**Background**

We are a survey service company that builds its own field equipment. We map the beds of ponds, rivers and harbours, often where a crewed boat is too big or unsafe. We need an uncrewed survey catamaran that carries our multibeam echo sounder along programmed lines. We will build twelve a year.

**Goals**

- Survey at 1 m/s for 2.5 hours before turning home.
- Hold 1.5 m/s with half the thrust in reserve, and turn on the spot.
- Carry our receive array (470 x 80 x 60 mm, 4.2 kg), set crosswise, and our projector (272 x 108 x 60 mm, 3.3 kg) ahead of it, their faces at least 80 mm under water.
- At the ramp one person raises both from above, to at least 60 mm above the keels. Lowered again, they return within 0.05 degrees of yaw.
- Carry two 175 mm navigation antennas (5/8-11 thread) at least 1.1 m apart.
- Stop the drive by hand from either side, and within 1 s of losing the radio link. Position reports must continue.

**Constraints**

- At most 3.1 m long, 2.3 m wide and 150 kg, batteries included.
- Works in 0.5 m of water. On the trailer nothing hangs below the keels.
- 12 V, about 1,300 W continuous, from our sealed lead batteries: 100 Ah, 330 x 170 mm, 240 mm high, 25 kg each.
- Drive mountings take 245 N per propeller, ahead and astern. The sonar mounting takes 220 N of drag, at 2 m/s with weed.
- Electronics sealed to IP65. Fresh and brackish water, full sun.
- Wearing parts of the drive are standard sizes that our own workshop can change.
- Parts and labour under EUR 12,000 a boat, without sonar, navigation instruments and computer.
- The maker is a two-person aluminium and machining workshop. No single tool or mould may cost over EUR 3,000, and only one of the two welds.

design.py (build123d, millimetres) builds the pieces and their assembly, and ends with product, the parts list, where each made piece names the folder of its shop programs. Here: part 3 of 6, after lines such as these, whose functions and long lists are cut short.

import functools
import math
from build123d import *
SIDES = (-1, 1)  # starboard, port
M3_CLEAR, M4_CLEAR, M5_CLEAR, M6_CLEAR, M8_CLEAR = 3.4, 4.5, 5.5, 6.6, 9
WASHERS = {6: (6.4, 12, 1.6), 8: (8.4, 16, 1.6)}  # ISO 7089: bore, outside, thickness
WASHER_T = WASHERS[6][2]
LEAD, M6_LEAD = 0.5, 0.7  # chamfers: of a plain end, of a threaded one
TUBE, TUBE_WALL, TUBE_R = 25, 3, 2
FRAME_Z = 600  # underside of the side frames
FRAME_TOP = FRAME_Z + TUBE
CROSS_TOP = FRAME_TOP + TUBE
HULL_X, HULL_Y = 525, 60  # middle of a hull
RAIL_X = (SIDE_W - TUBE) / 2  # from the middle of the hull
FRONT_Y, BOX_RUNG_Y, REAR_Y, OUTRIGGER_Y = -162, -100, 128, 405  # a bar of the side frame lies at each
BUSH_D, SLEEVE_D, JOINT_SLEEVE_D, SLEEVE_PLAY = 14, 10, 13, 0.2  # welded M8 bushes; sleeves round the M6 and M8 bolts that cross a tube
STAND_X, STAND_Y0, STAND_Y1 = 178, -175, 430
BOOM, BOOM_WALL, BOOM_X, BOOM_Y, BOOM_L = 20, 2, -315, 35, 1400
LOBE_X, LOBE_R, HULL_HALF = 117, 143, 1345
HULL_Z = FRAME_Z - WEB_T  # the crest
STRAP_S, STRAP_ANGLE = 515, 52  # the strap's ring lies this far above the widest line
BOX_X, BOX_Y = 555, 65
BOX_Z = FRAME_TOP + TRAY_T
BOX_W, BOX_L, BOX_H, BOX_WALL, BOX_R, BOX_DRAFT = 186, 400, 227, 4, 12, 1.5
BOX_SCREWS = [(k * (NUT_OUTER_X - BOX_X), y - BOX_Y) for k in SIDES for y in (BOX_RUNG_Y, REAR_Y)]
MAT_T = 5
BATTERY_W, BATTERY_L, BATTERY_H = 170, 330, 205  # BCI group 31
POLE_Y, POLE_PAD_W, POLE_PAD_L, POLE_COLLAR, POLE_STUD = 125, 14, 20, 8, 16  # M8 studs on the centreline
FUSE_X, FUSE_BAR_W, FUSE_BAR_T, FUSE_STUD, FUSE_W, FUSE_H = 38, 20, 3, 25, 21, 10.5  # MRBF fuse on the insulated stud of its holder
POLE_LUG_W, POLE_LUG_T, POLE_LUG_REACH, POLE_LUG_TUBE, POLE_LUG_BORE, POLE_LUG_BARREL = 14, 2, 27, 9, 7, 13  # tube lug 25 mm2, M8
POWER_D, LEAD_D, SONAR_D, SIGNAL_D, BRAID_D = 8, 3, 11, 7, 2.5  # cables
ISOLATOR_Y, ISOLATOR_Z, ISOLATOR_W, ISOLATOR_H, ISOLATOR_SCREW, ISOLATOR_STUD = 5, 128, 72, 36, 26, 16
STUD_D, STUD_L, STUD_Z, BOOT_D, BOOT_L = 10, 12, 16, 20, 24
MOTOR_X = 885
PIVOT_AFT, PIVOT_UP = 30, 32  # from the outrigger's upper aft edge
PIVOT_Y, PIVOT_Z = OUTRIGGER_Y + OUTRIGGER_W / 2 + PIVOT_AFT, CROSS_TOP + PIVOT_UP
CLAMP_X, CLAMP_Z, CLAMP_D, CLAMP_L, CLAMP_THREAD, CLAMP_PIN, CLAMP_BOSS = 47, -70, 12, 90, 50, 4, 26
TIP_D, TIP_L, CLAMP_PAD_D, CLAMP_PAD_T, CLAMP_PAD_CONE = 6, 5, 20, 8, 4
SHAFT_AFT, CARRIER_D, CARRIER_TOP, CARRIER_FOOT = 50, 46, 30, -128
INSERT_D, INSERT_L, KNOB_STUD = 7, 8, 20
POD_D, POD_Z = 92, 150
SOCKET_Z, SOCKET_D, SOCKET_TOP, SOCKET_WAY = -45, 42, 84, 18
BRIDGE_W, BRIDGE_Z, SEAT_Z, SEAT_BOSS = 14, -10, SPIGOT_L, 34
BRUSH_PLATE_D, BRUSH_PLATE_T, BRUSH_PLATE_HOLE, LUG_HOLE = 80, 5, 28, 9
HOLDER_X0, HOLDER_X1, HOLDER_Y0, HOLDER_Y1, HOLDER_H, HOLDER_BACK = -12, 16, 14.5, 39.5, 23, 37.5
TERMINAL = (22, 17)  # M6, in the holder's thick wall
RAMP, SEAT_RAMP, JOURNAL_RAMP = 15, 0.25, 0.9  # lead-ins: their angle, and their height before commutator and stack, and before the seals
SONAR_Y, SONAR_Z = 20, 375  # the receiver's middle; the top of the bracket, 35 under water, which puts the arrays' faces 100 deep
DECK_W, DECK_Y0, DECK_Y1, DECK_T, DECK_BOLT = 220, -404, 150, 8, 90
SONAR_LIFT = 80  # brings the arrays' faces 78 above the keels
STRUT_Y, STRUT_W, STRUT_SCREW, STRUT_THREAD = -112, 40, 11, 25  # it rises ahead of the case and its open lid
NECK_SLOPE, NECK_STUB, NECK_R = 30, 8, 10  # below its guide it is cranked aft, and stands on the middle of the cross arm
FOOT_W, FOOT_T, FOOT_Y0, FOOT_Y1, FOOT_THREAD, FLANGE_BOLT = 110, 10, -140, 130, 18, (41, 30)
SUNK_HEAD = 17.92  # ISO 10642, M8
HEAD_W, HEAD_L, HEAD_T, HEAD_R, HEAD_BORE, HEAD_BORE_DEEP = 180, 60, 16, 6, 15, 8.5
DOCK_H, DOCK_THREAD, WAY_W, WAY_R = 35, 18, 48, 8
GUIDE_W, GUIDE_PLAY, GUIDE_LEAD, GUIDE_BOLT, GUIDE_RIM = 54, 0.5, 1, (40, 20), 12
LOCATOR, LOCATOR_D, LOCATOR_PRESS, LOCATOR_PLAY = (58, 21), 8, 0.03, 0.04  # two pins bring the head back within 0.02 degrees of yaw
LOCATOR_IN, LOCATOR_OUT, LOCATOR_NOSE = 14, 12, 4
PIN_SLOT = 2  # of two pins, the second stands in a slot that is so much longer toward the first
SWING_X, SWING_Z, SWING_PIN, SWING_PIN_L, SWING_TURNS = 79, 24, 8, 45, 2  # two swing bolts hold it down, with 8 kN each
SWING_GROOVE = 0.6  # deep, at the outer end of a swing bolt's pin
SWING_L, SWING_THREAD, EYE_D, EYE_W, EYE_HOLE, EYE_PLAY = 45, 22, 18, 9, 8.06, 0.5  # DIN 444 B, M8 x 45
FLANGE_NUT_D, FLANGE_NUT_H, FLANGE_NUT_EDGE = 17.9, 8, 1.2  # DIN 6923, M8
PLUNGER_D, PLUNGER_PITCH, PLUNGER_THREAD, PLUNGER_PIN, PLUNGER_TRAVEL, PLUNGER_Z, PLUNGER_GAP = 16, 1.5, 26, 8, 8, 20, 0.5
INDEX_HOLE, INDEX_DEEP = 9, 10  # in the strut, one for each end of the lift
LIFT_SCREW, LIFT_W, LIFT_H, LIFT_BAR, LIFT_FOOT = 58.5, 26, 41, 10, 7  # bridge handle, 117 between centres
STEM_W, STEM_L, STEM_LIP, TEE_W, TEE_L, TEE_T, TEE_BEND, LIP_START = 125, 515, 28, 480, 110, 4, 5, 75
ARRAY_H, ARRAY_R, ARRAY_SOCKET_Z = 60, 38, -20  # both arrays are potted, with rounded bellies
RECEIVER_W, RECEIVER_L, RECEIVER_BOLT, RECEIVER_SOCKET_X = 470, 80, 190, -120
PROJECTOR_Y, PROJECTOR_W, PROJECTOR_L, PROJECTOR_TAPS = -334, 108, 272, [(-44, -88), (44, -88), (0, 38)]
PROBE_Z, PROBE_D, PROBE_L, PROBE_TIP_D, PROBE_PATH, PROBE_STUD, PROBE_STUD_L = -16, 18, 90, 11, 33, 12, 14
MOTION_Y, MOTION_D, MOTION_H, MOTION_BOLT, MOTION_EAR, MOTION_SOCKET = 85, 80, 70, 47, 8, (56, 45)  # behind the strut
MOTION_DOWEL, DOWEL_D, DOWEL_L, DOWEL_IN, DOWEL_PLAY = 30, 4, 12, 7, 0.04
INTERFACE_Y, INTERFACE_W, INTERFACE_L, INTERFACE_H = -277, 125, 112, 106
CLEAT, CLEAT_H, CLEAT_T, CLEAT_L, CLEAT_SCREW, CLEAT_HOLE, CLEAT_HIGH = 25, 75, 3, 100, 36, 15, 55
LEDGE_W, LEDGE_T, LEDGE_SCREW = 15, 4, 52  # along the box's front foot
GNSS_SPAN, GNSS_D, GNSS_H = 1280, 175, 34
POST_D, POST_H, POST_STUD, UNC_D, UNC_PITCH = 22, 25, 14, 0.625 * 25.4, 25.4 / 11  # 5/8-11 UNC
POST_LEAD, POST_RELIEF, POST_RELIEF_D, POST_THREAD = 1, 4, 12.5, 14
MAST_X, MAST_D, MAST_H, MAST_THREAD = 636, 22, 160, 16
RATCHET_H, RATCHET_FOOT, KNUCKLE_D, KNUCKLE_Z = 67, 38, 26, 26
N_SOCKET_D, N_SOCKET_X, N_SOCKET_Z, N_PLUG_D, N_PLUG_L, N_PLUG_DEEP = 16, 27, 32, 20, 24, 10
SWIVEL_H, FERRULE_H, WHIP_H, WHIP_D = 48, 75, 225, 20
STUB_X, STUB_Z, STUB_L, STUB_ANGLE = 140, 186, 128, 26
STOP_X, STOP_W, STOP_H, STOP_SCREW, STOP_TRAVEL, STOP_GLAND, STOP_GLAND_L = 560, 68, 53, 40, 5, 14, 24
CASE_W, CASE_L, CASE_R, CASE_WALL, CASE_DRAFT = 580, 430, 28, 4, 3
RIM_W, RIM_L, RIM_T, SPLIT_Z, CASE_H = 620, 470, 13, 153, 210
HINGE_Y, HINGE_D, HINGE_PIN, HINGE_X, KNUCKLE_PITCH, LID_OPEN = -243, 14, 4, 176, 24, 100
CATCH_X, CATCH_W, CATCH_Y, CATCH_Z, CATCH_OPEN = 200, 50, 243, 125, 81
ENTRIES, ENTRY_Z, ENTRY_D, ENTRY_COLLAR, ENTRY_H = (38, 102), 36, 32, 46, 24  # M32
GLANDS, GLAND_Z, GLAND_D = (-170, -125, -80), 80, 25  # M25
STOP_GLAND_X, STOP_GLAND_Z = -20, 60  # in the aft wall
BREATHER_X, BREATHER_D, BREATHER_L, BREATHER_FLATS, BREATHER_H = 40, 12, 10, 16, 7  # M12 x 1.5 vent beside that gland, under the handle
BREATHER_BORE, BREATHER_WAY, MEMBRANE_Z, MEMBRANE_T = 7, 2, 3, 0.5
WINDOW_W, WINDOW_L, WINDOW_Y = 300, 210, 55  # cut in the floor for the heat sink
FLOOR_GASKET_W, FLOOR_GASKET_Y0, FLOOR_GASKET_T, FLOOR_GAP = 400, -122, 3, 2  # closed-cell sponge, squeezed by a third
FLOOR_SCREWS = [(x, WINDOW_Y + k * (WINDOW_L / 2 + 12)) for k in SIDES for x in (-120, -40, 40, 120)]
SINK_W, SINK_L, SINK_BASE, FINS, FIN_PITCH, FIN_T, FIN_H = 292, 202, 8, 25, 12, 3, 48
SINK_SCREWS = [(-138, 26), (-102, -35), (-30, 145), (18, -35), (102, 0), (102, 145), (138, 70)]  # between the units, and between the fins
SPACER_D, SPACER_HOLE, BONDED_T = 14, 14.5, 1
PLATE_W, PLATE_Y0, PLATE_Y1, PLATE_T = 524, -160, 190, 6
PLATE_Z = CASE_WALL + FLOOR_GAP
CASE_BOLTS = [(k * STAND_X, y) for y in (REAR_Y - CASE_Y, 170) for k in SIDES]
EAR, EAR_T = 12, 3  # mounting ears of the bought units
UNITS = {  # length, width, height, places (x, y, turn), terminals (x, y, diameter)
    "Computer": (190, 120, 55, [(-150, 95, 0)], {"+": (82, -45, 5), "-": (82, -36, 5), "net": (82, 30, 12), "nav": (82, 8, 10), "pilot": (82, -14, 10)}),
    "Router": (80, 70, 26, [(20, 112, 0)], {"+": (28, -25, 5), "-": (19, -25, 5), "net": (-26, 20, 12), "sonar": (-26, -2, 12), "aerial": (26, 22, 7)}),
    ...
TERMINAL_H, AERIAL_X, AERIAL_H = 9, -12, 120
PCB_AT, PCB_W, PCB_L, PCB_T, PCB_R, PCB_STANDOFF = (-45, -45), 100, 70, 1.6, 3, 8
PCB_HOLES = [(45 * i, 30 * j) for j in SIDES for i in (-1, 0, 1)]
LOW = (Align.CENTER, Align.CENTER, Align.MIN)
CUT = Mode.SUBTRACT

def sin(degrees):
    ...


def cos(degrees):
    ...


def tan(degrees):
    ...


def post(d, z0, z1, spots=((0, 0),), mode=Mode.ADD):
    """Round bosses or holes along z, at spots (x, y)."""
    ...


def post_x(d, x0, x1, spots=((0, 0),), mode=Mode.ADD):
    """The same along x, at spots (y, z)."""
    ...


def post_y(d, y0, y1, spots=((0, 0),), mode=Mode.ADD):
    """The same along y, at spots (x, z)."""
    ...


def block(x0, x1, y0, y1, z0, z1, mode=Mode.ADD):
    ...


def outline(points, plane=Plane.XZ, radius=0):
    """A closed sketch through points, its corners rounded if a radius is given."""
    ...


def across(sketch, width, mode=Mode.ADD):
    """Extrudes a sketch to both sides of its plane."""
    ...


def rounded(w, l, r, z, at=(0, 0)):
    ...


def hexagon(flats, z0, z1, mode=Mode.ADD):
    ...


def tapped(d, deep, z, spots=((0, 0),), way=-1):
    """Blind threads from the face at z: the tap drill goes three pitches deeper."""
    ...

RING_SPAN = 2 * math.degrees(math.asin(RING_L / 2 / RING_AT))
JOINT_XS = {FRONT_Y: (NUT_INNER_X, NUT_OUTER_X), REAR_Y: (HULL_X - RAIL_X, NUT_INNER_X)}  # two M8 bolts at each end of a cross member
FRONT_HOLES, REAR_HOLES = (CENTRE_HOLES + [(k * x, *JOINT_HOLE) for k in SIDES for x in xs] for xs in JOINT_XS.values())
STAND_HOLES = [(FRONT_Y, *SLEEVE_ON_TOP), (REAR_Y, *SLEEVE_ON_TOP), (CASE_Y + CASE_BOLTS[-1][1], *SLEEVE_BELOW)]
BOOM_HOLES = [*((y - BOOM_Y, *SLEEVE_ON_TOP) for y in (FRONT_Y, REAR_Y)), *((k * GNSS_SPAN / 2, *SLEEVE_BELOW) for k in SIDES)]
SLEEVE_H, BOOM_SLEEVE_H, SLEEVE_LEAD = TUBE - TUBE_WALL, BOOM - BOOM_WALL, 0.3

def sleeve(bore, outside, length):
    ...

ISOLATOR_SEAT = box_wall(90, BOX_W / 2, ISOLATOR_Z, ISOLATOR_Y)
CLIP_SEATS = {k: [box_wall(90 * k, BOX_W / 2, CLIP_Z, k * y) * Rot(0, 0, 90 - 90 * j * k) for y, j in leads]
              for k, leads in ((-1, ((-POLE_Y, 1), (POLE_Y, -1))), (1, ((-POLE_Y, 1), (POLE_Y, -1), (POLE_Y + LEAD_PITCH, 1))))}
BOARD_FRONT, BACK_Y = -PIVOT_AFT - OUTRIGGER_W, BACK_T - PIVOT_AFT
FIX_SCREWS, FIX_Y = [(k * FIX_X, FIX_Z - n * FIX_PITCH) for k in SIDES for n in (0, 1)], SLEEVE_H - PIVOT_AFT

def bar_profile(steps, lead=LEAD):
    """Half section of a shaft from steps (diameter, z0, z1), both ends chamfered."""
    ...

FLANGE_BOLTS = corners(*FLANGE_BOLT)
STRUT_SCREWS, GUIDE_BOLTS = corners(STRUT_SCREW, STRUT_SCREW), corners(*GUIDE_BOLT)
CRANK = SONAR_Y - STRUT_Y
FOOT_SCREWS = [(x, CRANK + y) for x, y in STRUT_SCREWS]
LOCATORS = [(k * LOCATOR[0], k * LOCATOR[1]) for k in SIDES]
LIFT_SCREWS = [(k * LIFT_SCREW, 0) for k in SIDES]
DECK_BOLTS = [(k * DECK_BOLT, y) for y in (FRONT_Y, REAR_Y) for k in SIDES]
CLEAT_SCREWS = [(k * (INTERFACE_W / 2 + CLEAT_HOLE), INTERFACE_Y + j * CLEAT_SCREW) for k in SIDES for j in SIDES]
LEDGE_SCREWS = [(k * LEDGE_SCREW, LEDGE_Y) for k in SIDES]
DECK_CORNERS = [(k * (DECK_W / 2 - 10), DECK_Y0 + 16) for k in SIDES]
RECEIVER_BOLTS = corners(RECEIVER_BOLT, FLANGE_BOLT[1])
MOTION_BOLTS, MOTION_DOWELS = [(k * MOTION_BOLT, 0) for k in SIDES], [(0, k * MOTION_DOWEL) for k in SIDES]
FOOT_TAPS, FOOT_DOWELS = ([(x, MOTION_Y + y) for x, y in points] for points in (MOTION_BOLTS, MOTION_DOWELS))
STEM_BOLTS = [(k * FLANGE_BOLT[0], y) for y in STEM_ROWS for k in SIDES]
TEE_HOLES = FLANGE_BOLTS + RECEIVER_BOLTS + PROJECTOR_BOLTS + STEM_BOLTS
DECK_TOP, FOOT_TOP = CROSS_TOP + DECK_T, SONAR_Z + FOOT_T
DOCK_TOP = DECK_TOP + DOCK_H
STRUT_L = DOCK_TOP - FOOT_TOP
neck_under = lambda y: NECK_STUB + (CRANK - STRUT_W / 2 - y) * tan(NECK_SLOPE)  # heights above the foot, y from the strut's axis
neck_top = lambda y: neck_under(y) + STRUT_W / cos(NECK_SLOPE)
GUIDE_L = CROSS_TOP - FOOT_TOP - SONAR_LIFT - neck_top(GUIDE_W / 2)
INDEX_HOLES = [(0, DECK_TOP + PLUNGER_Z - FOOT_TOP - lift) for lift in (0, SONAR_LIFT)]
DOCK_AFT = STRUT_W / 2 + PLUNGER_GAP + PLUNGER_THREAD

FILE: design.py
FORK_W, FORK_DROP, FORK_REACH = EYE_W + EYE_PLAY, EYE_D / 2 + EYE_PLAY, HEAD_W / 2 - SWING_X
SWING = 90 + math.degrees(math.atan2(FORK_DROP, FORK_REACH) - math.asin(4 / math.hypot(FORK_DROP, FORK_REACH)))  # until the shank lies on the fork's floor


def forks(start, z0, z1):
    """A slot for each swing bolt, from its round end at start out through the end of the block."""
    with BuildSketch(Plane.XY.offset(z0)) as slots:
        with Locations(*[(k * HEAD_W / 2, 0) for k in SIDES]):
            SlotCenterToCenter(HEAD_W - 2 * start, FORK_W)
    extrude(slots.sketch, amount=z1 - z0, mode=CUT)


def make_sonar_plate():
    with BuildPart() as plate:
        extrude(rounded(DECK_W, DECK_Y1 - DECK_Y0, 4, 0, (0, (DECK_Y0 + DECK_Y1) / 2)), amount=DECK_T)
        extrude(rounded(WAY_W, WAY_W, WAY_R, 0, (0, STRUT_Y)), amount=DECK_T, mode=CUT)
        post(M6_CLEAR, 0, DECK_T, DECK_BOLTS + DECK_CORNERS, CUT)
        post(M8_CLEAR, 0, DECK_T, [(x, STRUT_Y + y) for x, y in GUIDE_BOLTS], CUT)
        post(6, 0, DECK_T, CLEAT_SCREWS + LEDGE_SCREWS, CUT)
    return plate.part


def strut_side():
    """The strut seen from the side, from its foot at z = 0."""
    h = STRUT_W / 2
    knees = [(-h, neck_under(-h)), (CRANK - h, NECK_STUB), (CRANK + h, neck_top(CRANK + h)), (h, neck_top(h))]
    with BuildSketch(Plane.YZ) as side:
        Polygon((-h, STRUT_L), *knees[:2], (CRANK - h, 0), (CRANK + h, 0), *knees[2:], (h, STRUT_L), align=None)
        fillet([side.vertices().sort_by_distance(knee)[0] for knee in knees], NECK_R)
    return side.sketch


def make_strut_guide():
    """Hangs under the sonar plate, its top at z = 0; a seat at its lower end meets the strut's neck, and stops the lift."""
    bore = STRUT_W + GUIDE_PLAY
    with BuildPart() as guide:
        extrude(rounded(GUIDE_W, GUIDE_W, 6, 0), amount=-GUIDE_L)
        extrude(rounded(2 * (GUIDE_BOLT[0] + GUIDE_RIM), 2 * (GUIDE_BOLT[1] + GUIDE_RIM), 10, 0), amount=-SLEEVE_H)
        block(-bore / 2, bore / 2, -bore / 2, bore / 2, -GUIDE_L, 0, CUT)
        chamfer(guide.faces().sort_by(Axis.Z)[0].inner_wires()[0].edges(), GUIDE_LEAD)
        across(strut_side().moved(Pos(0, 0, FOOT_TOP + SONAR_LIFT - CROSS_TOP)), bore, CUT)
        post(JOINT_SLEEVE_D + SLEEVE_PLAY, -SLEEVE_H, 0, GUIDE_BOLTS, CUT)
    return guide.part

def make_strut_dock():
    """Stands on the sonar plate for good. The strut's head lands on it over two pins, and its plunger keeps the strut up."""
    with BuildPart() as dock:
        extrude(rounded(HEAD_W, HEAD_L / 2 + DOCK_AFT, HEAD_R, 0, (0, (DOCK_AFT - HEAD_L / 2) / 2)), amount=DOCK_H)
        extrude(rounded(WAY_W, WAY_W, WAY_R, 0), amount=DOCK_H, mode=CUT)
        tapped(8, DOCK_THREAD, 0, GUIDE_BOLTS, 1)
        forks(SWING_X - FORK_DROP, SWING_Z - FORK_DROP, DOCK_H)
        post_y(SWING_PIN, -HEAD_L / 2, DOCK_AFT, [(k * SWING_X, SWING_Z) for k in SIDES], CUT)
        post(LOCATOR_D, DOCK_H - LOCATOR_IN - 1, DOCK_H, LOCATORS, CUT)
        post(LOCATOR_D - 0.2, DOCK_H - LOCATOR_IN - 3, DOCK_H, LOCATORS, CUT)
        post_y(PLUNGER_D, 0, DOCK_AFT, [(0, PLUNGER_Z)], CUT)  # M16 x 1.5
    return dock.part


LOCATOR_R = (LOCATOR_D - LOCATOR_PLAY) / 2
LOCATOR_TIP = [(LOCATOR_R - LOCATOR_NOSE * tan(RAMP), LOCATOR_OUT), (LOCATOR_R, LOCATOR_OUT - LOCATOR_NOSE), (LOCATOR_R, 0), ((LOCATOR_D + LOCATOR_PRESS) / 2, -1)]


def make_locating_pin():
    """Pressed into the dock below z = 0; its nose takes up the guide's play."""
    r = LOCATOR_TIP[-1][0]
    with BuildPart() as pin:
        revolve(outline([(0, LOCATOR_OUT), *LOCATOR_TIP, (r, LEAD - LOCATOR_IN), (r - LEAD, -LOCATOR_IN), (0, -LOCATOR_IN)]), Axis.Z)
    return pin.part


def pin_slot(pins, d):
    """Round the second of two pins, along the line between them."""
    (ax, ay), (bx, by) = pins
    with BuildSketch() as slot:
        with Locations((bx, by)):
            SlotCenterToCenter(PIN_SLOT, d, rotation=math.degrees(math.atan2(by - ay, bx - ax)))
    return slot.sketch


def make_strut_head():
    with BuildPart() as head:
        extrude(rounded(HEAD_W, HEAD_L, HEAD_R, 0), amount=HEAD_T)
        post(M8_CLEAR, 0, HEAD_T, STRUT_SCREWS, CUT)
        post(HEAD_BORE, HEAD_T - HEAD_BORE_DEEP, HEAD_T, STRUT_SCREWS, CUT)
        post(LOCATOR_D, 0, HEAD_T, LOCATORS[:1], CUT)
        extrude(pin_slot(LOCATORS, LOCATOR_D), amount=HEAD_T, mode=CUT)
        forks(SWING_X, 0, HEAD_T)
        post(6, 0, HEAD_T, LIFT_SCREWS, CUT)
    return head.part


def make_strut_foot():
    """About the receiver's middle; the strut's screws are sunk in its underside."""
    with BuildPart() as foot:
        extrude(rounded(FOOT_W, FOOT_Y1 - FOOT_Y0, 10, 0, (0, (FOOT_Y0 + FOOT_Y1) / 2)), amount=FOOT_T)
        for d, spots in ((M6_CLEAR, FLANGE_BOLTS), (6, FOOT_TAPS + STEM_BOLTS), (DOWEL_D, FOOT_DOWELS)):
            post(d, 0, FOOT_T, spots, CUT)
        with Locations(*[Pos(x, y) * Rot(180, 0, 0) for x, y in STRUT_SCREWS]):
            CounterSinkHole(M8_CLEAR / 2, SUNK_HEAD / 2, counter_sink_angle=90)
    return foot.part


def make_sonar_strut():
    with BuildPart() as strut:
        across(strut_side(), STRUT_W)
        tapped(8, FOOT_THREAD, 0, FOOT_SCREWS, 1)
        tapped(8, STRUT_THREAD, STRUT_L, STRUT_SCREWS)
        post_y(INDEX_HOLE, STRUT_W / 2 - INDEX_DEEP, STRUT_W / 2, INDEX_HOLES, CUT)
        with Locations(*[Pos(x, STRUT_W / 2 - INDEX_DEEP, z) * Rot(90, 0, 0) for x, z in INDEX_HOLES]):
            Cone(INDEX_HOLE / 2, 0, INDEX_HOLE / 2 / tan(59), align=LOW, mode=CUT)  # the drill's point
    return strut.part


def make_swing_bolt():
    with BuildPart() as bolt:
        Sphere(EYE_D / 2)
        Box(EYE_D, EYE_W, EYE_D, mode=Mode.INTERSECT)
        post(8, 0, SWING_L)
        post_y(EYE_HOLE, -EYE_W, EYE_W, mode=CUT)
    return bolt.part


def make_swing_pin():  # ISO 8745
    """Its grooved half bites in the dock's front cheek, and the eye turns on its plain half. The ridges beside the grooves, 8.3 across, aren't drawn"""
    r = SWING_PIN / 2
    with BuildPart() as pin:
        add(dowel(SWING_PIN, SWING_PIN_L))
        for turn in (0, 120, 240):
            across(outline([(r - SWING_GROOVE, 0), (r, 0), (r, SWING_PIN_L / 2)], Plane.XZ.rotated((0, 0, turn))), SWING_GROOVE, CUT)
    return pin.part


def make_swing_nut():
    with BuildPart() as part:
        add(nut(8, 13, FLANGE_NUT_H))
        revolve(outline([(4, 0), (FLANGE_NUT_D / 2, 0), (FLANGE_NUT_D / 2, FLANGE_NUT_EDGE), (4, 3 * FLANGE_NUT_EDGE)]), Axis.Z)
    return part.part


def make_lifting_handle():
    with BuildPart() as handle:
        with BuildSketch(Plane.XZ) as arch:
            RectangleRounded(2 * (LIFT_SCREW + LIFT_BAR), 2 * LIFT_H, 2 * LIFT_BAR)
            RectangleRounded(2 * (LIFT_SCREW - LIFT_BAR), 2 * (LIFT_H - LIFT_BAR), LIFT_BAR, mode=CUT)
            split(bisect_by=Plane.XZ, keep=Keep.BOTTOM)
        across(arch.sketch, LIFT_W)
        fillet(handle.edges().filter_by(lambda edge: abs(edge.center().Y) > LIFT_W / 2 - 0.1 and edge.center().Z > 1), 3)
        post(M6_CLEAR, 0, LIFT_H, LIFT_SCREWS, CUT)
        post(11, LIFT_FOOT, LIFT_H, LIFT_SCREWS, CUT)
    return handle.part


def make_plunger_body():
    with BuildPart() as body:
        post(PLUNGER_D, -PLUNGER_THREAD, 0)
        chamfer(body.edges().group_by(Axis.Z)[0], 0.6 * PLUNGER_PITCH)
        hexagon(19, 0, 8)
        post(PLUNGER_PIN + 0.06, -PLUNGER_THREAD, 8, mode=CUT)
    return body.part


def make_plunger_pin():
    with BuildPart() as pin:
        post(PLUNGER_PIN, -PLUNGER_THREAD - PLUNGER_TRAVEL, 10)
        chamfer(pin.edges().group_by(Axis.Z)[0], 0.6)
        with BuildSketch(Plane.XZ):  # knob
            with BuildLine():
                neck = Spline((9.6, 8.3), (14.6, 24.3), tangents=((-0.1, 1), (1, 0.9)))
                rim = ThreePointArc(neck @ 1, (15.5, 27.2), (14.4, 30.3))
                crown = Spline(rim @ 1, (0, 37.3), tangents=((-0.6, 0.5), (-1, 0)))
                Polyline(crown @ 1, (0, 8.3), neck @ 0)
            make_face()
        revolve(axis=Axis.Z)
    return pin.part


TEE_FLAT = STEM_W / 2 - TEE_BEND - TEE_T  # where the lips begin to bend


def make_sonar_bracket():
    """A T of sheet, its top at z = 0; two lips stiffen the stem."""
    with BuildPart() as tee:
        extrude(rounded(TEE_W, TEE_L, 8, -TEE_T), amount=TEE_T)
        block(2 - TEE_FLAT, TEE_FLAT - 2, -LIP_START, 0, -TEE_T, 0)
        with BuildSketch(Plane.XZ.offset(LIP_START)):
            with Locations((0, -STEM_LIP)):
                RectangleRounded(STEM_W, 2 * STEM_LIP, TEE_BEND + TEE_T)
                RectangleRounded(STEM_W - 2 * TEE_T, 2 * (STEM_LIP - TEE_T), TEE_BEND, mode=CUT)
                Rectangle(STEM_W, STEM_LIP, align=(Align.CENTER, Align.MAX), mode=CUT)
        extrude(amount=STEM_L - LIP_START)
        post(M6_CLEAR, -TEE_T, 0, TEE_HOLES, CUT)
    return tee.part


def array_section(width, plane):
    with BuildSketch(plane) as section:
        Rectangle(width, ARRAY_H, align=(Align.CENTER, Align.MAX))
        fillet(section.vertices().group_by(Axis.Y)[0], ARRAY_R)
    return section.sketch


def make_sonar_receiver():
    with BuildPart() as array:
        across(array_section(RECEIVER_L, Plane.YZ), RECEIVER_W)
        post_y(24, 0, RECEIVER_L / 2 + 30, [(RECEIVER_SOCKET_X, ARRAY_SOCKET_Z)])  # wet-mate socket
        tapped(6, 14, 0, FLANGE_BOLTS + RECEIVER_BOLTS)
    return array.part


def make_sonar_projector():
    with BuildPart() as array:
        across(array_section(PROJECTOR_W, Plane.XZ), PROJECTOR_L)
        post_y(22, 0, PROJECTOR_L / 2 + 24, [(0, ARRAY_SOCKET_Z)])  # wet-mate socket
        post_y(PROBE_STUD, -PROJECTOR_L / 2, PROBE_STUD_L + 2 - PROJECTOR_L / 2, [(0, PROBE_Z)], CUT)  # the probe's port
        tapped(6, 14, 0, PROJECTOR_TAPS)
    return array.part


def make_sound_speed_probe():
    """Screws into the projector's nose, which feeds and reads it; three rods hold the reflector before its tip."""
    r, tip = PROBE_D / 2, PROBE_TIP_D / 2
    with BuildPart() as probe:
        revolve(outline([(0, 0), (r, 0), (r, PROBE_L - PROBE_D), (tip, PROBE_L), (0, PROBE_L)]), Axis.Z)
        shank(PROBE_STUD, PROBE_STUD_L)
        post(2, PROBE_L, PROBE_L + PROBE_PATH, [((tip - 1.5) * sin(a), (tip - 1.5) * cos(a)) for a in (0, 120, 240)])
        post(PROBE_TIP_D, PROBE_L + PROBE_PATH, PROBE_L + PROBE_PATH + 3)
    return probe.part


def make_motion_sensor():
    with BuildPart() as sensor:
        post(MOTION_D, 0, MOTION_H)
        fillet(sensor.edges().sort_by(Axis.Z)[-1], 5)
        extrude(rounded(FOOT_W, 24, 6, 0), amount=MOTION_EAR)
        post_x(20, 0, MOTION_SOCKET[0], [(0, MOTION_SOCKET[1])])
        post(M6_CLEAR, 0, MOTION_EAR, MOTION_BOLTS, CUT)
        post(DOWEL_D + DOWEL_PLAY, 0, DOWEL_L - DOWEL_IN + 1, MOTION_DOWELS[:1], CUT)
        extrude(pin_slot(MOTION_DOWELS, DOWEL_D + DOWEL_PLAY), amount=DOWEL_L - DOWEL_IN + 1, mode=CUT)
    return sensor.part


INTERFACE_PLUG = (-30, 74)
INTERFACE_SOCKETS = {"receiver": (-30, 82), "projector": (30, 82), "pulse": (40, 28)}


def make_interface_box():
    with BuildPart() as box:
        extrude(rounded(INTERFACE_W, INTERFACE_L, 5, 0), amount=INTERFACE_H)
        fillet(box.edges().group_by(Axis.Z)[-1], 3)
        post_y(18, 0, -INTERFACE_L / 2 - 14, [INTERFACE_PLUG])
        post_y(16, 0, INTERFACE_L / 2 + 14, INTERFACE_SOCKETS.values())
        post_y(7, 0, -INTERFACE_L / 2 - 2, [(x, 20) for x in (-28, 0, 28)])  # lamps
        for k in SIDES:
            post_x(6, k * INTERFACE_W / 2, k * (INTERFACE_W / 2 - 12), [(j * CLEAT_SCREW / 2, CLEAT_HIGH) for j in SIDES], CUT)
    return box.part


def make_interface_plug():
    with BuildPart() as plug:
        revolve(outline([(9, 0), (16, 0), (16, 30), (12, 36), (7, 46), (0, 46), (0, 14), (9, 14)]), Axis.Z)
        with PolarLocations(16, 8):
            Cylinder(2, 28, align=LOW, mode=CUT)
    return plug.part


def make_box_cleat():
    with BuildPart() as cleat:
        across(outline([(0, 0), (CLEAT, 0), (CLEAT, CLEAT_T), (CLEAT_T, CLEAT_T), (CLEAT_T, CLEAT_H), (0, CLEAT_H)]), CLEAT_L)
        post(M6_CLEAR, 0, CLEAT_T, [(CLEAT_HOLE, k * CLEAT_SCREW) for k in SIDES], CUT)
        post_x(M6_CLEAR, 0, CLEAT_T, [(k * CLEAT_SCREW / 2, CLEAT_HIGH) for k in SIDES], CUT)
    return cleat.part


def make_box_ledge():
    with BuildPart() as ledge:
        extrude(rounded(INTERFACE_W, LEDGE_W, 2, 0), amount=LEDGE_T)
        post(M6_CLEAR, 0, LEDGE_T, [(x, 0) for x, _ in LEDGE_SCREWS], CUT)
    return ledge.part


def make_antenna_post():
    with BuildPart() as stub:
        revolve(outline(bar_profile([(POST_D, 0, POST_H), (POST_RELIEF_D, POST_H, POST_H + POST_RELIEF), (UNC_D, POST_H + POST_RELIEF, POST_H + POST_STUD)], POST_LEAD)), Axis.Z)  # 5/8-11 UNC
        tapped(6, POST_THREAD, 0, way=1)
    return stub.part


GNSS_SOCKET = 45


def make_gnss_antenna():
    r = GNSS_D / 2
    with BuildPart() as antenna:
        with BuildSketch(Plane.XZ):
            with BuildLine():
                Polyline((0, GNSS_H), (0, POST_STUD + 2), (UNC_D / 2, POST_STUD + 2), (UNC_D / 2, 0), (22, 0), (26, 6), (r - 6, 9), (r, 13), (r, 17))
                Spline((r, 17), (r - 14, 25), (0, GNSS_H), tangents=[(-0.4, 1), (-1, 0)])
            make_face()
        revolve(axis=Axis.Z)
        post_y(11, 0, GNSS_SOCKET, [(0, 1)], Mode.ADD)  # TNC socket
        post(POST_D + 2, -10, 0, mode=CUT)
        post(UNC_D, 0, POST_STUD + 2, mode=CUT)
    return antenna.part


def make_antenna_mast():
    with BuildPart() as mast:
        revolve(outline(bar_profile([(MAST_D, 0, MAST_H)])), Axis.Z)
        tapped(8, MAST_THREAD, MAST_H)
    return mast.part


def make_antenna_ratchet():
    """A foot, a toothed knuckle and its clamping nut, drawn as one as they are when tight"""
    with BuildPart() as ratchet:
        post(8, -14, 0)
        post(RATCHET_FOOT, 0, 5)
        fillet(ratchet.edges().group_by(Axis.Z)[-1], 2)
        block(-9, 9, -8, 8, 0, KNUCKLE_Z)
        post(MAST_D, KNUCKLE_Z, RATCHET_H)
        post_x(KNUCKLE_D, -12, 12, [(0, KNUCKLE_Z)])
        post_x(14, 0, 22, [(0, KNUCKLE_Z)])
        tapped(8, MAST_THREAD, RATCHET_H)
    return ratchet.part


def make_aerial_plug():
    with BuildPart() as plug:
        revolve(outline([(0, 0), (N_PLUG_D / 2, 0), (N_PLUG_D / 2, 14), (6, 16), (5, N_PLUG_L), (0, N_PLUG_L)]), Axis.Z)
        post(N_SOCKET_D, 0, N_PLUG_DEEP, mode=CUT)
    return plug.part


def make_antenna_mount():
    with BuildPart() as mount:
        post(8, -14, 0)
        post(26, 0, 14)
        block(-15, 15, -14, 14, 14, SWIVEL_H)
        fillet(mount.edges().filter_by(Axis.Y), 6)
        post_x(N_SOCKET_D, 0, N_SOCKET_X, [(0, N_SOCKET_Z)])  # N socket
    return mount.part


def make_antenna_ferrule():
    with BuildPart() as ferrule:
        revolve(outline([(0, 0), (16, 0), (16, 12), (11, 18), (11, FERRULE_H), (0, FERRULE_H)]), Axis.Z)
        post(WHIP_D, FERRULE_H - 30, FERRULE_H, mode=CUT)
    return ferrule.part


def make_antenna_rod():
    with BuildPart() as rod:
        post(WHIP_D, -30, WHIP_H)
        post(WHIP_D - 4, 0, WHIP_H + 12)
    return rod.part


def make_antenna_cap():
    with BuildPart() as cap:
        post(WHIP_D, 0, 20)
        fillet(cap.edges().sort_by(Axis.Z)[-1], 6)
        post(WHIP_D - 4, 0, 12, mode=CUT)
    return cap.part


# ---------------------------------------------------------------- Hard case

LID_KNUCKLES = [k * (HINGE_X + j * KNUCKLE_PITCH / 2) for k in SIDES for j in (-3, -1, 1, 3)]
BASE_KNUCKLES = [k * (HINGE_X + j * KNUCKLE_PITCH) for k in SIDES for j in (-1, 0, 1)]
HINGE_L = 4 * KNUCKLE_PITCH - 12
LID_TOP_L = CASE_L + 4
GASKET_W, GASKET_H, GASKET_IN = 4, 3, 7


def case_wall(turn, half, z, along=0):
    """The outside of a wall of the case, z outward: turn 0 is aft, 180 forward, -90 port."""
    return Rot(0, 0, turn) * Pos(along, half + z * tan(CASE_DRAFT), z) * Rot(-90 - CASE_DRAFT, 0, 0)


ENTRY_SEATS = [case_wall(180, CASE_L / 2, ENTRY_Z, -x) for x in ENTRIES]
GLAND_SEATS = [*(case_wall(-90, CASE_W / 2, GLAND_Z, -y) for y in GLANDS), case_wall(0, CASE_L / 2, STOP_GLAND_Z, STOP_GLAND_X)]
BREATHER_SEAT = case_wall(0, CASE_L / 2, STOP_GLAND_Z, BREATHER_X)
STUB_SEAT = Pos(STUB_X, LID_TOP_L / 2 + (CASE_H - STUB_Z) * tan(CASE_DRAFT), STUB_Z) * Rot(CASE_DRAFT - 90, 0, 0)


def case_shell(w, l, z_closed, z_open, inset, edge):
    """A drafted tub, w by l at its closed end, or with an inset its room."""
    way = 1 if z_open > z_closed else -1
    shrink = inset * (1 / cos(CASE_DRAFT) - tan(CASE_DRAFT))
    with BuildPart() as shell:
        flare = (abs(z_open - z_closed) - inset) * tan(CASE_DRAFT)
        loft([rounded(w - 2 * (shrink - f), l - 2 * (shrink - f), CASE_R - inset + f, z) for f, z in ((0, z_closed + way * inset), (flare, z_open))])
        fillet(shell.edges().group_by(Axis.Z)[0 if way > 0 else -1], edge - inset)
    return shell.part


def case_rim(z0):
    with BuildPart() as rim:
        extrude(rounded(RIM_W, RIM_L, CASE_R + 14, z0), amount=RIM_T)
        fillet(rim.edges().group_by(Axis.Z)[0 if z0 < SPLIT_Z else -1], 4)
    return rim.part


def case_rib(x, w, points):
    across(outline(points, Plane.YZ.offset(x)), w)


def floor_openings(thick):
    extrude(rounded(WINDOW_W, WINDOW_L, 4, 0, (0, WINDOW_Y)), amount=thick, mode=CUT)
    post(SPACER_HOLE, 0, thick, CASE_BOLTS, CUT)
    post(M5_CLEAR, 0, thick, FLOOR_SCREWS, CUT)


def make_case_base():
    front, hinge = -CASE_L / 2, [(HINGE_Y, SPLIT_Z)]
    with BuildPart() as base:
        add(case_shell(CASE_W, CASE_L, 0, SPLIT_Z, 0, 12))
        add(case_rim(SPLIT_Z - RIM_T))
        for x in BASE_KNUCKLES:
            post_x(HINGE_D, x - 7.5, x + 7.5, hinge)
            block(x - 7.5, x + 7.5, HINGE_Y - 4, front, SPLIT_Z - 28, SPLIT_Z - 1)
        for k in SIDES:
            for x, foot in ((HINGE_X - KNUCKLE_PITCH, 4), (HINGE_X + KNUCKLE_PITCH, 4), (230, 34), (256, 60)):  # the case stands on the long ribs
                case_rib(k * x, 6, [(front + 8, foot), (front - (14 if foot < 10 else 8), foot + 4), (HINGE_Y + (0 if foot < 10 else 12), SPLIT_Z - RIM_T + 1), (front + 8, SPLIT_Z - RIM_T + 1)])
            # the ledge on which the open lid rests
            rest = lambda t: (HINGE_Y - HINGE_D / 2 * cos(LID_OPEN) - t * sin(LID_OPEN), SPLIT_Z - HINGE_D / 2 * sin(LID_OPEN) + t * cos(LID_OPEN))
            case_rib(k * HINGE_X, HINGE_L + 20, [rest(6), rest(12), (rest(12)[0], SPLIT_Z - 14), (front, SPLIT_Z - 14), (front, SPLIT_Z - 8), (rest(6)[0] + 1, SPLIT_Z - 8)])
            for j in SIDES:  # cheeks of the latches
                case_rib(k * CATCH_X + j * (CATCH_W / 2 + 3.3), 6, [(-front - 8, 4), (-front + 14, 8), (CATCH_Y + 8, CATCH_Z - 10), (CATCH_Y + 8, SPLIT_Z - 4), (-front - 8, SPLIT_Z - 4)])
            block(k * 70, k * 88, -front, -front + 28, 98, 132)  # carrying handle, folded down
            post_x(HINGE_PIN, k * CATCH_X - 32, k * CATCH_X + 32, [(CATCH_Y, CATCH_Z)], CUT)
            post_x(HINGE_PIN, k * HINGE_X - HINGE_L, k * HINGE_X + HINGE_L, hinge, CUT)
        post_x(18, -75, 75, [(-front + 22, 104)])
        add(case_shell(CASE_W, CASE_L, 0, SPLIT_Z + 1, CASE_WALL, 12), mode=CUT)
        floor_openings(CASE_WALL)
        for d, seats in ((ENTRY_D + 0.2, ENTRY_SEATS), (GLAND_D + 0.2, GLAND_SEATS), (BREATHER_D + 0.2, [BREATHER_SEAT])):
            with Locations(*seats):
                Cylinder(d / 2, 3 * CASE_WALL, mode=CUT)
    return base.part


def gasket_band(grow, z0, z1):
    with BuildPart() as band:
        for inset, mode in ((GASKET_IN - GASKET_W / 2 - grow, Mode.ADD), (GASKET_IN + GASKET_W / 2 + grow, CUT)):
            extrude(rounded(RIM_W - 2 * inset, RIM_L - 2 * inset, CASE_R + 14 - inset, z0), amount=z1 - z0, mode=mode)
    return band.part


def make_case_lid():
    edge = HINGE_Y - HINGE_D / 2
    with BuildPart() as lid:
        add(case_shell(CASE_W + 4, LID_TOP_L, CASE_H, SPLIT_Z, 0, 14))
        add(case_rim(SPLIT_Z))
        for x in LID_KNUCKLES:
            post_x(HINGE_D, x - 4, x + 4, [(HINGE_Y, SPLIT_Z)])
            case_rib(x, 8, [(edge, SPLIT_Z), (edge, SPLIT_Z + 13), (-LID_TOP_L / 2 - 2, CASE_H - 13), (-LID_TOP_L / 2 + 4, CASE_H - 13), (-LID_TOP_L / 2 + 4, SPLIT_Z)])
        for k in SIDES:
            post_x(HINGE_PIN + 0.3, k * HINGE_X - HINGE_L, k * HINGE_X + HINGE_L, [(HINGE_Y, SPLIT_Z)], CUT)
        add(case_shell(CASE_W + 4, LID_TOP_L, CASE_H, SPLIT_Z - 1, CASE_WALL, 14), mode=CUT)
        add(gasket_band(0.6, SPLIT_Z, SPLIT_Z + GASKET_H), mode=CUT)
        with Locations(STUB_SEAT):
            Cylinder(3.25, 3 * CASE_WALL, mode=CUT)
    return lid.part


def make_case_gasket():
    return gasket_band(0, -0.3, GASKET_H + 0.3)


def make_case_latch():
    """About its pin; the hook reaches over the lid's rim."""
    top, rim = SPLIT_Z + RIM_T - CATCH_Z, RIM_L / 2 - CATCH_Y
    with BuildPart() as latch:
        across(outline([(-5, -4), (0, -22), (6, -22), (7, 0), (5, top + 2), (1, top + 6), (rim - 11, top + 6), (rim - 11, top), (rim + 1, top), (rim + 1, 8)], Plane.YZ, 0.8), CATCH_W)
        post_x(HINGE_PIN + 0.3, -CATCH_W, CATCH_W, mode=CUT)
    return latch.part


def cable_gland(d, flats, high, ways, way_d):
    """The hexagon seats on z = 0; the seal has a way for each cable."""
    with BuildPart() as gland:
        post(d, -CASE_WALL - 8, 0)
        hexagon(flats, 0, 6)
        revolve(outline([(0, 6), (d / 2, 6), (d / 2, 9), (flats / 2, 9), (flats / 2, high - 5), (flats / 2 - 4, high), (d / 2 - 2, high), (d / 2 - 2, high - 4), (0, high - 4)]), Axis.Z)
        post(way_d, -CASE_WALL - 8, high, ways, CUT)
    return gland.part


ENTRY_WAYS = [(7.5 * sin(a), 7.5 * cos(a)) for a in (0, 120, 240)]
GLAND_WAYS = [(k * 5, 0) for k in SIDES]


def make_cable_entry():
    """A round collar with two spanner flats at its foot; the seal lies sunk in it."""
    r = ENTRY_COLLAR / 2
    with BuildPart() as entry:
        revolve(outline([(0, -CASE_WALL - 8), (ENTRY_D / 2, -CASE_WALL - 8), (ENTRY_D / 2, 0), (r + 2, 0), (r + 2, 6), (r, 6), (r, ENTRY_H), (r - 5, ENTRY_H), (r - 6, 12), (0, 12)]), Axis.Z)
        fillet(entry.edges().group_by(Axis.Z)[-1], 1.5)
        for k in SIDES:
            block(k * (r + 0.5), k * (r + 3), -r, r, 0, 6, CUT)
        post(SIGNAL_D, -CASE_WALL - 8, ENTRY_H, ENTRY_WAYS, CUT)
    return entry.part


def make_power_gland():
    return cable_gland(GLAND_D, 30, 28, GLAND_WAYS, POWER_D)


def lock_ring(d, flats):
    with BuildPart() as ring:
        hexagon(flats, -CASE_WALL - 6, -CASE_WALL)
        post(d, -CASE_WALL - 6, 0, mode=CUT)
    return ring.part


def make_entry_nut():
    return lock_ring(ENTRY_D, 38)


def make_gland_nut():
    return lock_ring(GLAND_D, 30)


def make_case_vent():
    """Its membrane passes air and no water, so that warming and cooling put no pressure on the case's seals."""
    with BuildPart() as vent:
        shank(BREATHER_D, BREATHER_L)
        hexagon(BREATHER_FLATS, 0, MEMBRANE_Z)
        post(BREATHER_FLATS - 1, MEMBRANE_Z, BREATHER_H)
        fillet(vent.edges().sort_by(Axis.Z)[-1], 1)
        post(BREATHER_BORE, -BREATHER_L, MEMBRANE_Z, mode=CUT)
        post_y(BREATHER_WAY, -BREATHER_FLATS, BREATHER_FLATS, [(0, MEMBRANE_Z + MEMBRANE_T + BREATHER_WAY / 2)], CUT)
    return vent.part


def make_vent_nut():
    return lock_ring(BREATHER_D, 18)


def make_stop_body():
    """A sealed box with two mounting ears, the button's collar on its lid and a gland toward +y."""
    with BuildPart() as body:
        extrude(rounded(STOP_W, STOP_W, 5, 0), amount=STOP_H)
        post(29.5, STOP_H, STOP_H + 11)
        fillet(body.edges().group_by(Axis.Z)[-1], 1.2)
        post(18.3, STOP_H + 10 - STOP_TRAVEL, STOP_H + 11, mode=CUT)
        extrude(rounded(2 * STOP_SCREW + EAR, 28, 4, 0), amount=EAR_T)
        post(M4_CLEAR, 0, EAR_T, [(k * STOP_SCREW, 0) for k in SIDES], CUT)
        post_y(24, 0, STOP_W / 2 + STOP_GLAND_L, [(0, STOP_GLAND)])
    return body.part


def make_stop_head():
    with BuildPart() as head:
        post(40, 20, 39)
        fillet(head.edges().group_by(Axis.Z)[-1], 9.5)
        post(18, 10, 20)
    return head.part


def make_stub_antenna():
    with BuildPart() as antenna:
        post(6.35, -CASE_WALL - 7, 0)  # RP-SMA bulkhead, 1/4-36
        post(14, 0, 44)
        with Locations(Pos(0, 0, 38) * Rot(0, 0, 180 + STUB_ANGLE) * Rot(0, 90, 0)):
            Cone(7.5, 6.5, STUB_L, align=LOW)
        with Locations((0, 0, 38)):
            Sphere(9)
    return antenna.part


def make_stub_nut():
    with BuildPart() as ring:
        hexagon(9, -CASE_WALL - 3, -CASE_WALL)
        post(6.35, -CASE_WALL - 3, 0, mode=CUT)
    return ring.part


# ---------------------------------------------------------------- Inside the case


def unit_places(name):
    return [Pos(x, y) * Rot(0, 0, turn) for x, y, turn in UNITS[name][3]]


UNIT_SCREWS = [tuple((place * Pos(k * (UNITS[name][0] + EAR) / 2, 0)).position)[:2] for name in UNITS for place in unit_places(name) for k in SIDES]
PCB_SCREWS = [(PCB_AT[0] + x, PCB_AT[1] + y) for x, y in PCB_HOLES]
PLATE_THREADS = [(5, FLOOR_SCREWS), (4, UNIT_SCREWS), (3, PCB_SCREWS)]


def make_equipment_plate():
    """Takes the units' heat to the sink, and shuts the window in the floor."""
    with BuildPart() as plate:
        extrude(rounded(PLATE_W, PLATE_Y1 - PLATE_Y0, 10, 0, (0, (PLATE_Y0 + PLATE_Y1) / 2)), amount=PLATE_T)
        for d, spots in ((M6_CLEAR, CASE_BOLTS), (M5_CLEAR, SINK_SCREWS), *PLATE_THREADS):
            post(d, 0, PLATE_T, spots, CUT)
    return plate.part


def make_plate_spacer():
    """Takes the pull of a case bolt past the floor and its gasket."""
    return sleeve(M6_CLEAR, SPACER_D, PLATE_Z)


def make_floor_gasket():
    with BuildPart() as gasket:
        extrude(rounded(FLOOR_GASKET_W, PLATE_Y1 - FLOOR_GASKET_Y0, 10, 0, (0, (FLOOR_GASKET_Y0 + PLATE_Y1) / 2)), amount=FLOOR_GASKET_T)
        floor_openings(FLOOR_GASKET_T)
    return gasket.part


FIN_XS = [FIN_PITCH * (k - (FINS - 1) / 2) for k in range(FINS)]
SINK_SECTION = [(SINK_W / 2, -SINK_BASE), (SINK_W / 2, 0), (-SINK_W / 2, 0), (-SINK_W / 2, -SINK_BASE),
                *[(x + i * FIN_T / 2, -SINK_BASE - z) for x in FIN_XS for i, z in ((-1, 0), (-1, FIN_H), (1, FIN_H), (1, 0))]]


def make_heat_sink():
    """Hangs from the plate through the window, its fins along the airflow between the hulls."""
    with BuildPart() as sink:
        across(outline(SINK_SECTION, Plane.XZ.offset(-WINDOW_Y)), SINK_L)
        post(5, -SINK_BASE, 0, SINK_SCREWS, CUT)
    return sink.part


def make_safety_board():
    with BuildPart() as board:
        extrude(rounded(PCB_W, PCB_L, PCB_R, 0), amount=PCB_T)
        post(3.2, 0, PCB_T, PCB_HOLES, CUT)
    return board.part


def make_board_standoff():
    with BuildPart() as standoff:
        hexagon(5.5, 0, PCB_STANDOFF)
        post(3, -PLATE_T, 0)
        post(3, 2, PCB_STANDOFF, mode=CUT)
    return standoff.part


def unit(name, radius=3, fins=0, rocker=False, aerial=False):
    """A bought unit with a mounting ear at each end and its terminals on top."""
    l, w, h, _, terminals = UNITS[name]
    with BuildPart() as box:
        extrude(rounded(l + 2 * EAR, min(w, 30) - 2, 4, 0), amount=EAR_T)
        extrude(rounded(l, w, radius, 0), amount=h)
        if fins:
            with Locations((-8 if fins > 8 else 0, 0, h)):
                with GridLocations(0, (w - 8) / fins, 1, fins):
                    Box(l - 44, (w - 8) / fins - 2.5, 24, mode=CUT)
        if rocker:
            block(-6, 6, -12, 12, h, h + 7)
        if aerial:  # stands above the other units, under the plastic lid
            post(4, h, h + AERIAL_H, [(AERIAL_X, 0)])
        for x, y, d in terminals.values():
            post(d, h - 1, h + TERMINAL_H, [(x, y)])
        post(M4_CLEAR, 0, EAR_T, [(k * (l + EAR) / 2, 0) for k in SIDES], CUT)
    return box.part


def make_computer():
    return unit("Computer", fins=14)


def make_router():
    return unit("Router")


def make_navigation_unit():
    return unit("Navigation unit", 6)


def make_converter():
    return unit("Converter", fins=7)


def make_radio_modem():
    return unit("Radio modem")


def make_autopilot():
    return unit("Autopilot", 8)


def make_control_receiver():
    return unit("Control receiver", aerial=True)


def make_motor_controller():
    return unit("Motor controller", fins=8)


def make_motor_breaker():
    return unit("Motor breaker", 5, rocker=True)


def make_supply_breaker():
    return unit("Supply breaker", 5, rocker=True)


def make_contactor():
    return unit("Contactor", 23)


def make_battery_monitor():
    return unit("Battery monitor")


def make_bus_bar():
    return unit("Bus bar")


# ---------------------------------------------------------------- Standard parts


def shank(d, length):
    lead = min(0.6, 0.12 * d)
    revolve(outline([(0, 0), (d / 2, 0), (d / 2, lead - length), (d / 2 - lead, -length), (0, -length)]), Axis.Z)


def hex_bolt(d, length):  # ISO 4017
    flats, high = {5: (8, 3.5), 6: (10, 4), 8: (13, 5.3)}[d]
    with BuildPart() as bolt:
        hexagon(flats, 0, high)
        revolve(outline([(0, 0), (0.6 * flats, 0), (0.6 * flats, high - 0.06 * flats), (flats / 2, high), (0, high)]), Axis.Z, mode=Mode.INTERSECT)
        shank(d, length)
    return bolt.part


def cap_screw(d, length):  # ISO 4762; at this length the shank is plain but for its end
    with BuildPart() as screw:
        post(1.5 * d + 1, 0, d)
        chamfer(screw.edges().sort_by(Axis.Z)[-1], d / 10)
        hexagon(0.75 * d, d / 2, d, CUT)
        shank(d, length)
    return screw.part


def sunk_screw(d, length):  # ISO 10642, the top of its head at z = 0
    with BuildPart() as screw:
        shank(d, length)
        revolve(outline([(0, 0), (1.12 * d, 0), (0, -1.12 * d)]), Axis.Z)
        hexagon(0.625 * d, -0.4 * d, 0, CUT)
    return screw.part

def button_screw(d, length):  # ISO 7380
    head, high, key = {3: (5.7, 1.65, 2), 4: (7.6, 2.2, 2.5), 5: (9.5, 2.75, 3), 6: (10.5, 3.3, 4), 8: (14, 4.4, 5)}[d]
    with BuildPart() as screw:
        with BuildSketch(Plane.XZ):
            with BuildLine():
                Polyline((0.2 * head, high), (0, high), (0, 0), (head / 2, 0), (head / 2, 0.15 * high))
                ThreePointArc((head / 2, 0.15 * high), (0.37 * head, 0.7 * high), (0.2 * head, high))
            make_face()
        revolve(axis=Axis.Z)
        hexagon(key, 0.4 * high, high, CUT)
        shank(d, length)
    return screw.part


def tapping_screw(d, length):
    with BuildPart() as screw:
        post(1.9 * d, 0, 0.83 * d)
        fillet(screw.edges().sort_by(Axis.Z)[-1], 0.35 * d)
        for x, y in ((2.2, 0.5), (0.5, 2.2)):
            block(-x, x, -y, y, 1.6, d, CUT)
        revolve(outline([(0, 0), (d / 2, 0), (d / 2, 0.8 * d - length), (0.1 * d, -length), (0, -length)]), Axis.Z)
    return screw.part


def nut(d, flats, high, collar=0):  # ISO 4032; with a collar ISO 10511
    with BuildPart() as part:
        hexagon(flats, 0, high)
        if collar:
            with Locations((0, 0, high)):
                Cone(0.47 * flats, 0.4 * flats, collar, align=LOW)
        post(d, 0, high + collar, mode=CUT)
    return part.part


def ring(bore, outside, thick):
    with BuildPart() as part:
        post(outside, 0, thick)
        post(bore, 0, thick, mode=CUT)
    return part.part


def tube_lug(stud, wide, thick, reach, tube, bore, barrel):
    """The palm lies on z = 0, and the lead leaves along +x."""
    neck = reach - barrel
    with BuildPart() as lug:
        post(wide, 0, thick)
        block(0, wide / 2, -wide / 2, wide / 2, 0, thick)
        for x, w, h, r in ((wide / 2, wide, thick, 0.4), (neck, tube, tube, tube / 2 - 0.02)):
            with BuildSketch(Plane.YZ.offset(x)):
                with Locations((0, h / 2)):
                    RectangleRounded(w, h, r)
        loft()
        post_x(tube, neck, reach, [(0, tube / 2)])
        post_x(bore, neck, reach, [(0, tube / 2)], CUT)
        post(WASHERS[stud][0], 0, thick, mode=CUT)
    return lug.part


def heat_insert():
    with BuildPart() as insert:
        post(INSERT_D, -INSERT_L, 0)
        post(6, -INSERT_L, 0, mode=CUT)
    return insert.part


def dowel(d, length):  # ISO 2338
    with BuildPart() as pin:
        revolve(outline(bar_profile([(d, 0, length)], d / 10)), Axis.Z)
    return pin.part


def spring_pin(d, length):  # ISO 13337
    with BuildPart() as pin:
        post(d, 0, length)
        chamfer(pin.edges().filter_by(GeomType.CIRCLE), 0.75, 0.25)
        post(d - 1, 0, length, mode=CUT)
        block(-0.24, 0.24, 0, d, 0, length, CUT)
    return pin.part


def o_ring(bore, cord):
    with BuildPart() as part:
        Torus((bore + cord) / 2, cord / 2)
    return part.part


# ---------------------------------------------------------------- Places

FLIP = Rot(180, 0, 0)
inboard = lambda k: Rot(0, 0, 0 if k < 0 else 180)  # turns +x toward the centreline
outboard = lambda k: inboard(-k)


def on(places, *moves):
    """Each move on each place."""
    return [place * move for place in places for move in moves]


def spots(points, z, y=0):
    return [Pos(a, b + y, z) for a, b in points]


def put(piece, places):
    return [place * piece for place in places]


HULLS = [Pos(k * HULL_X, HULL_Y, HULL_Z) for k in SIDES]
STRAPS = on(HULLS, *[Pos(0, j * STRAP_S) * outboard(k) for j in SIDES for k in SIDES])
TIPS = on(HULLS, *[Rot(0, 0, 90 * j) * Pos(HULL_HALF, 0) for j in SIDES])
RING_ANGLE = STRAP_ANGLE - RING_SPAN / 2
in_section = lambda p, slope: Pos(p[0], 0, p[1]) * Rot(0, slope, 0)

SIDE_FRAMES = [Pos(k * HULL_X, 0, FRAME_Z + TUBE / 2) for k in SIDES]
RAILS = on(SIDE_FRAMES, *[Pos(k * RAIL_X, 0) * Rot(0, 0, 90) for k in SIDES])
rungs_at = lambda y: [side * Pos(0, y) * outboard(k) for side, k in zip(SIDE_FRAMES, SIDES)]
CROSS_FIXINGS = [(k * x, y) for k in SIDES for y, xs in JOINT_XS.items() for x in xs]
BOX_FIXINGS = [(k * BOX_X + x, BOX_Y + y) for k in SIDES for x, y in BOX_SCREWS]
CROSS_Z = FRAME_TOP + TUBE / 2
FRONT_MEMBER, REAR_MEMBER = Pos(0, FRONT_Y, CROSS_Z), Pos(0, REAR_Y, CROSS_Z)
STAND_RAILS = [Pos(k * STAND_X, 0, CROSS_TOP + TUBE / 2) * Rot(0, 0, 90) for k in SIDES]
ANTENNA_BOOM = Pos(BOOM_X, BOOM_Y, CROSS_TOP + BOOM / 2) * Rot(0, 0, 90)
STOP_STATIONS = [Pos(k * STOP_X, OUTRIGGER_Y, CROSS_TOP) for k in SIDES]


def sleeved(tube, place, holes, bore, size=TUBE, wall=TUBE_WALL):
    """The tube, and the place in it, of each sleeve with that bore; a sleeve's z points the way it came in."""
    return [(tube, place * Pos(x, 0) * Rot(180 * (bottom > top), 0, 0) * Pos(0, 0, wall - size / 2)) for x, top, bottom in holes if bore in (top, bottom)]


MEMBERS = [("Front cross member-1", FRONT_MEMBER, FRONT_HOLES), ("Rear cross member-1", REAR_MEMBER, REAR_HOLES),
           *((f"Stand rail-{i}", place, STAND_HOLES) for i, place in enumerate(STAND_RAILS, 1))]
BRACKETS = [Pos(k * MOTOR_X, PIVOT_Y, PIVOT_Z) for k in SIDES]
FROM_AFT = Rot(-90, 0, 0)
fixings = lambda y: [Pos(x, y, z) * FROM_AFT for x, z in FIX_SCREWS]
GUIDE = Pos(0, STRUT_Y, CROSS_TOP)
UNDER_GUIDE = on([GUIDE * FLIP], *spots(GUIDE_BOLTS, 0))
NYLON_SLEEVES = [*((f"Motor bracket-{i}", bracket * place) for i, bracket in enumerate(BRACKETS, 1) for place in fixings(-PIVOT_AFT)), *(("Strut guide-1", place) for place in UNDER_GUIDE)]
SLEEVES = {"Frame sleeve": [s for member in MEMBERS for s in sleeved(*member, M6_CLEAR)], "Joint sleeve": [s for member in MEMBERS for s in sleeved(*member, M8_CLEAR)] + NYLON_SLEEVES,
           "Boom sleeve": sleeved("Antenna boom-1", ANTENNA_BOOM, BOOM_HOLES, M6_CLEAR, BOOM, BOOM_WALL)}
sleeve_places = lambda name: [place for _, place in SLEEVES[name]]

BOXES = [Pos(k * BOX_X, BOX_Y, BOX_Z) for k in SIDES]
FACING = [box * inboard(k) for box, k in zip(BOXES, SIDES)]
BATTERY_Z = BOX_WALL + MAT_T
POLE_Z = BOX_Z + BATTERY_Z + BATTERY_H + POLE_COLLAR
PLUS_POLES, MINUS_POLES = ([Pos(k * BOX_X, BOX_Y + j * POLE_Y, POLE_Z) * inboard(k) for k in SIDES] for j in SIDES)
FUSES = on(PLUS_POLES, Pos(FUSE_X, 0, FUSE_BAR_T))
# On each minus pole a lug lies with its barrel down beside the pad; the port one has a second on its back.
MINUS_LUGS = on(MINUS_POLES, Pos(0, 0, POLE_LUG_T) * FLIP)
PLUS_LUGS = on(FUSES, Pos(0, 0, FUSE_H))
POLE_LUGS = [PLUS_LUGS[0], MINUS_LUGS[0], PLUS_LUGS[1], MINUS_LUGS[1], MINUS_LUGS[1] * FLIP]
POLE_SEATS = [place * Pos(0, 0, z) for i in (0, 1) for place, z in ((PLUS_POLES[i], FUSE_BAR_T), (PLUS_LUGS[i], POLE_LUG_T), (MINUS_POLES[i], (i + 1) * POLE_LUG_T))]
ISOLATOR = BOXES[1] * ISOLATOR_SEAT
STUDS = [ISOLATOR * Pos(k * ISOLATOR_STUD, ISOLATOR_W / 2, STUD_Z) * Rot(-90, 0, 0) for k in SIDES]
FROM_INSIDE = Pos(0, 0, -BOX_WALL) * FLIP
CLIPS = [box * seat for box, k in zip(BOXES, SIDES) for seat in CLIP_SEATS[k]]

SHAFT_Y = PIVOT_Y + SHAFT_AFT
SHAFTS = [Pos(k * MOTOR_X, SHAFT_Y) for k in SIDES]
PODS = on(SHAFTS, Pos(0, -SOCKET_Z, POD_Z) * Rot(-90, 0, 0))
COLLARS = on(BRACKETS, Pos(0, SHAFT_AFT, CARRIER_TOP))
CLAMP_AXES = on(BRACKETS, *[Pos(k * CLAMP_X, BOARD_FRONT, CLAMP_Z) * Rot(90, 0, 0) for k in SIDES])
CLAMP_SCREWS = [axis * Pos(0, 0, CLAMP_PAD_T - TIP_L) * Rot(0, 0, turn) for axis, turn in zip(CLAMP_AXES, (-60, -10, -130, -10))]
PLUGS = [shaft * inboard(k) for shaft, k in zip(SHAFTS, SIDES)]
HOLDERS = on(PODS, *[Rot(0, 0, turn) * Pos(0, 0, SEAT_Z + BRUSH_PLATE_T) for turn in (180, 0)])
LUGS = on(HOLDERS, Pos(HOLDER_X1, *TERMINAL) * Rot(0, 90, 0))
SPRING_WASHER, POLE_LOCK = (6.1, 11.8, 1.6), (8.1, 12.7, 2)  # DIN 127 and DIN 7980, pressed flat
POLE_WASHER = (8.4, 15, WASHER_T)  # ISO 7092
along_x = lambda x, k=1: Pos(x, 0, 0) * Rot(0, 90 * k, 0)
in_pods = lambda *zs: on(PODS, *[Pos(0, 0, z) for z in zs])

TEE_UNDER = SONAR_Z - TEE_T
DOCK, HEAD, MOTION = Pos(0, STRUT_Y, DECK_TOP), Pos(0, STRUT_Y, DOCK_TOP), Pos(0, SONAR_Y + MOTION_Y, FOOT_TOP)
RECEIVER, PROJECTOR = Pos(0, SONAR_Y, TEE_UNDER), Pos(0, SONAR_Y + PROJECTOR_Y, TEE_UNDER)
PLUNGER = DOCK * Pos(0, DOCK_AFT, PLUNGER_Z) * FROM_AFT
SWINGS = [DOCK * outboard(k) * Pos(SWING_X, 0, SWING_Z) for k in SIDES]
SWING_NUTS = on(SWINGS, Pos(0, 0, DOCK_H + HEAD_T - SWING_Z))
INTERFACE = Pos(0, INTERFACE_Y, DECK_TOP)
CLEATS = [INTERFACE * outboard(k) * Pos(INTERFACE_W / 2, 0) for k in SIDES]
POSTS = [Pos(BOOM_X, BOOM_Y + k * GNSS_SPAN / 2, CROSS_TOP + BOOM) * inboard(k) for k in SIDES]
MAST = Pos(-MAST_X, OUTRIGGER_Y, CROSS_TOP)
WHIP = MAST * Pos(0, 0, MAST_H + RATCHET_H)
N_PLUG = WHIP * Pos(0, 0, N_SOCKET_Z) * along_x(N_SOCKET_X - N_PLUG_DEEP)
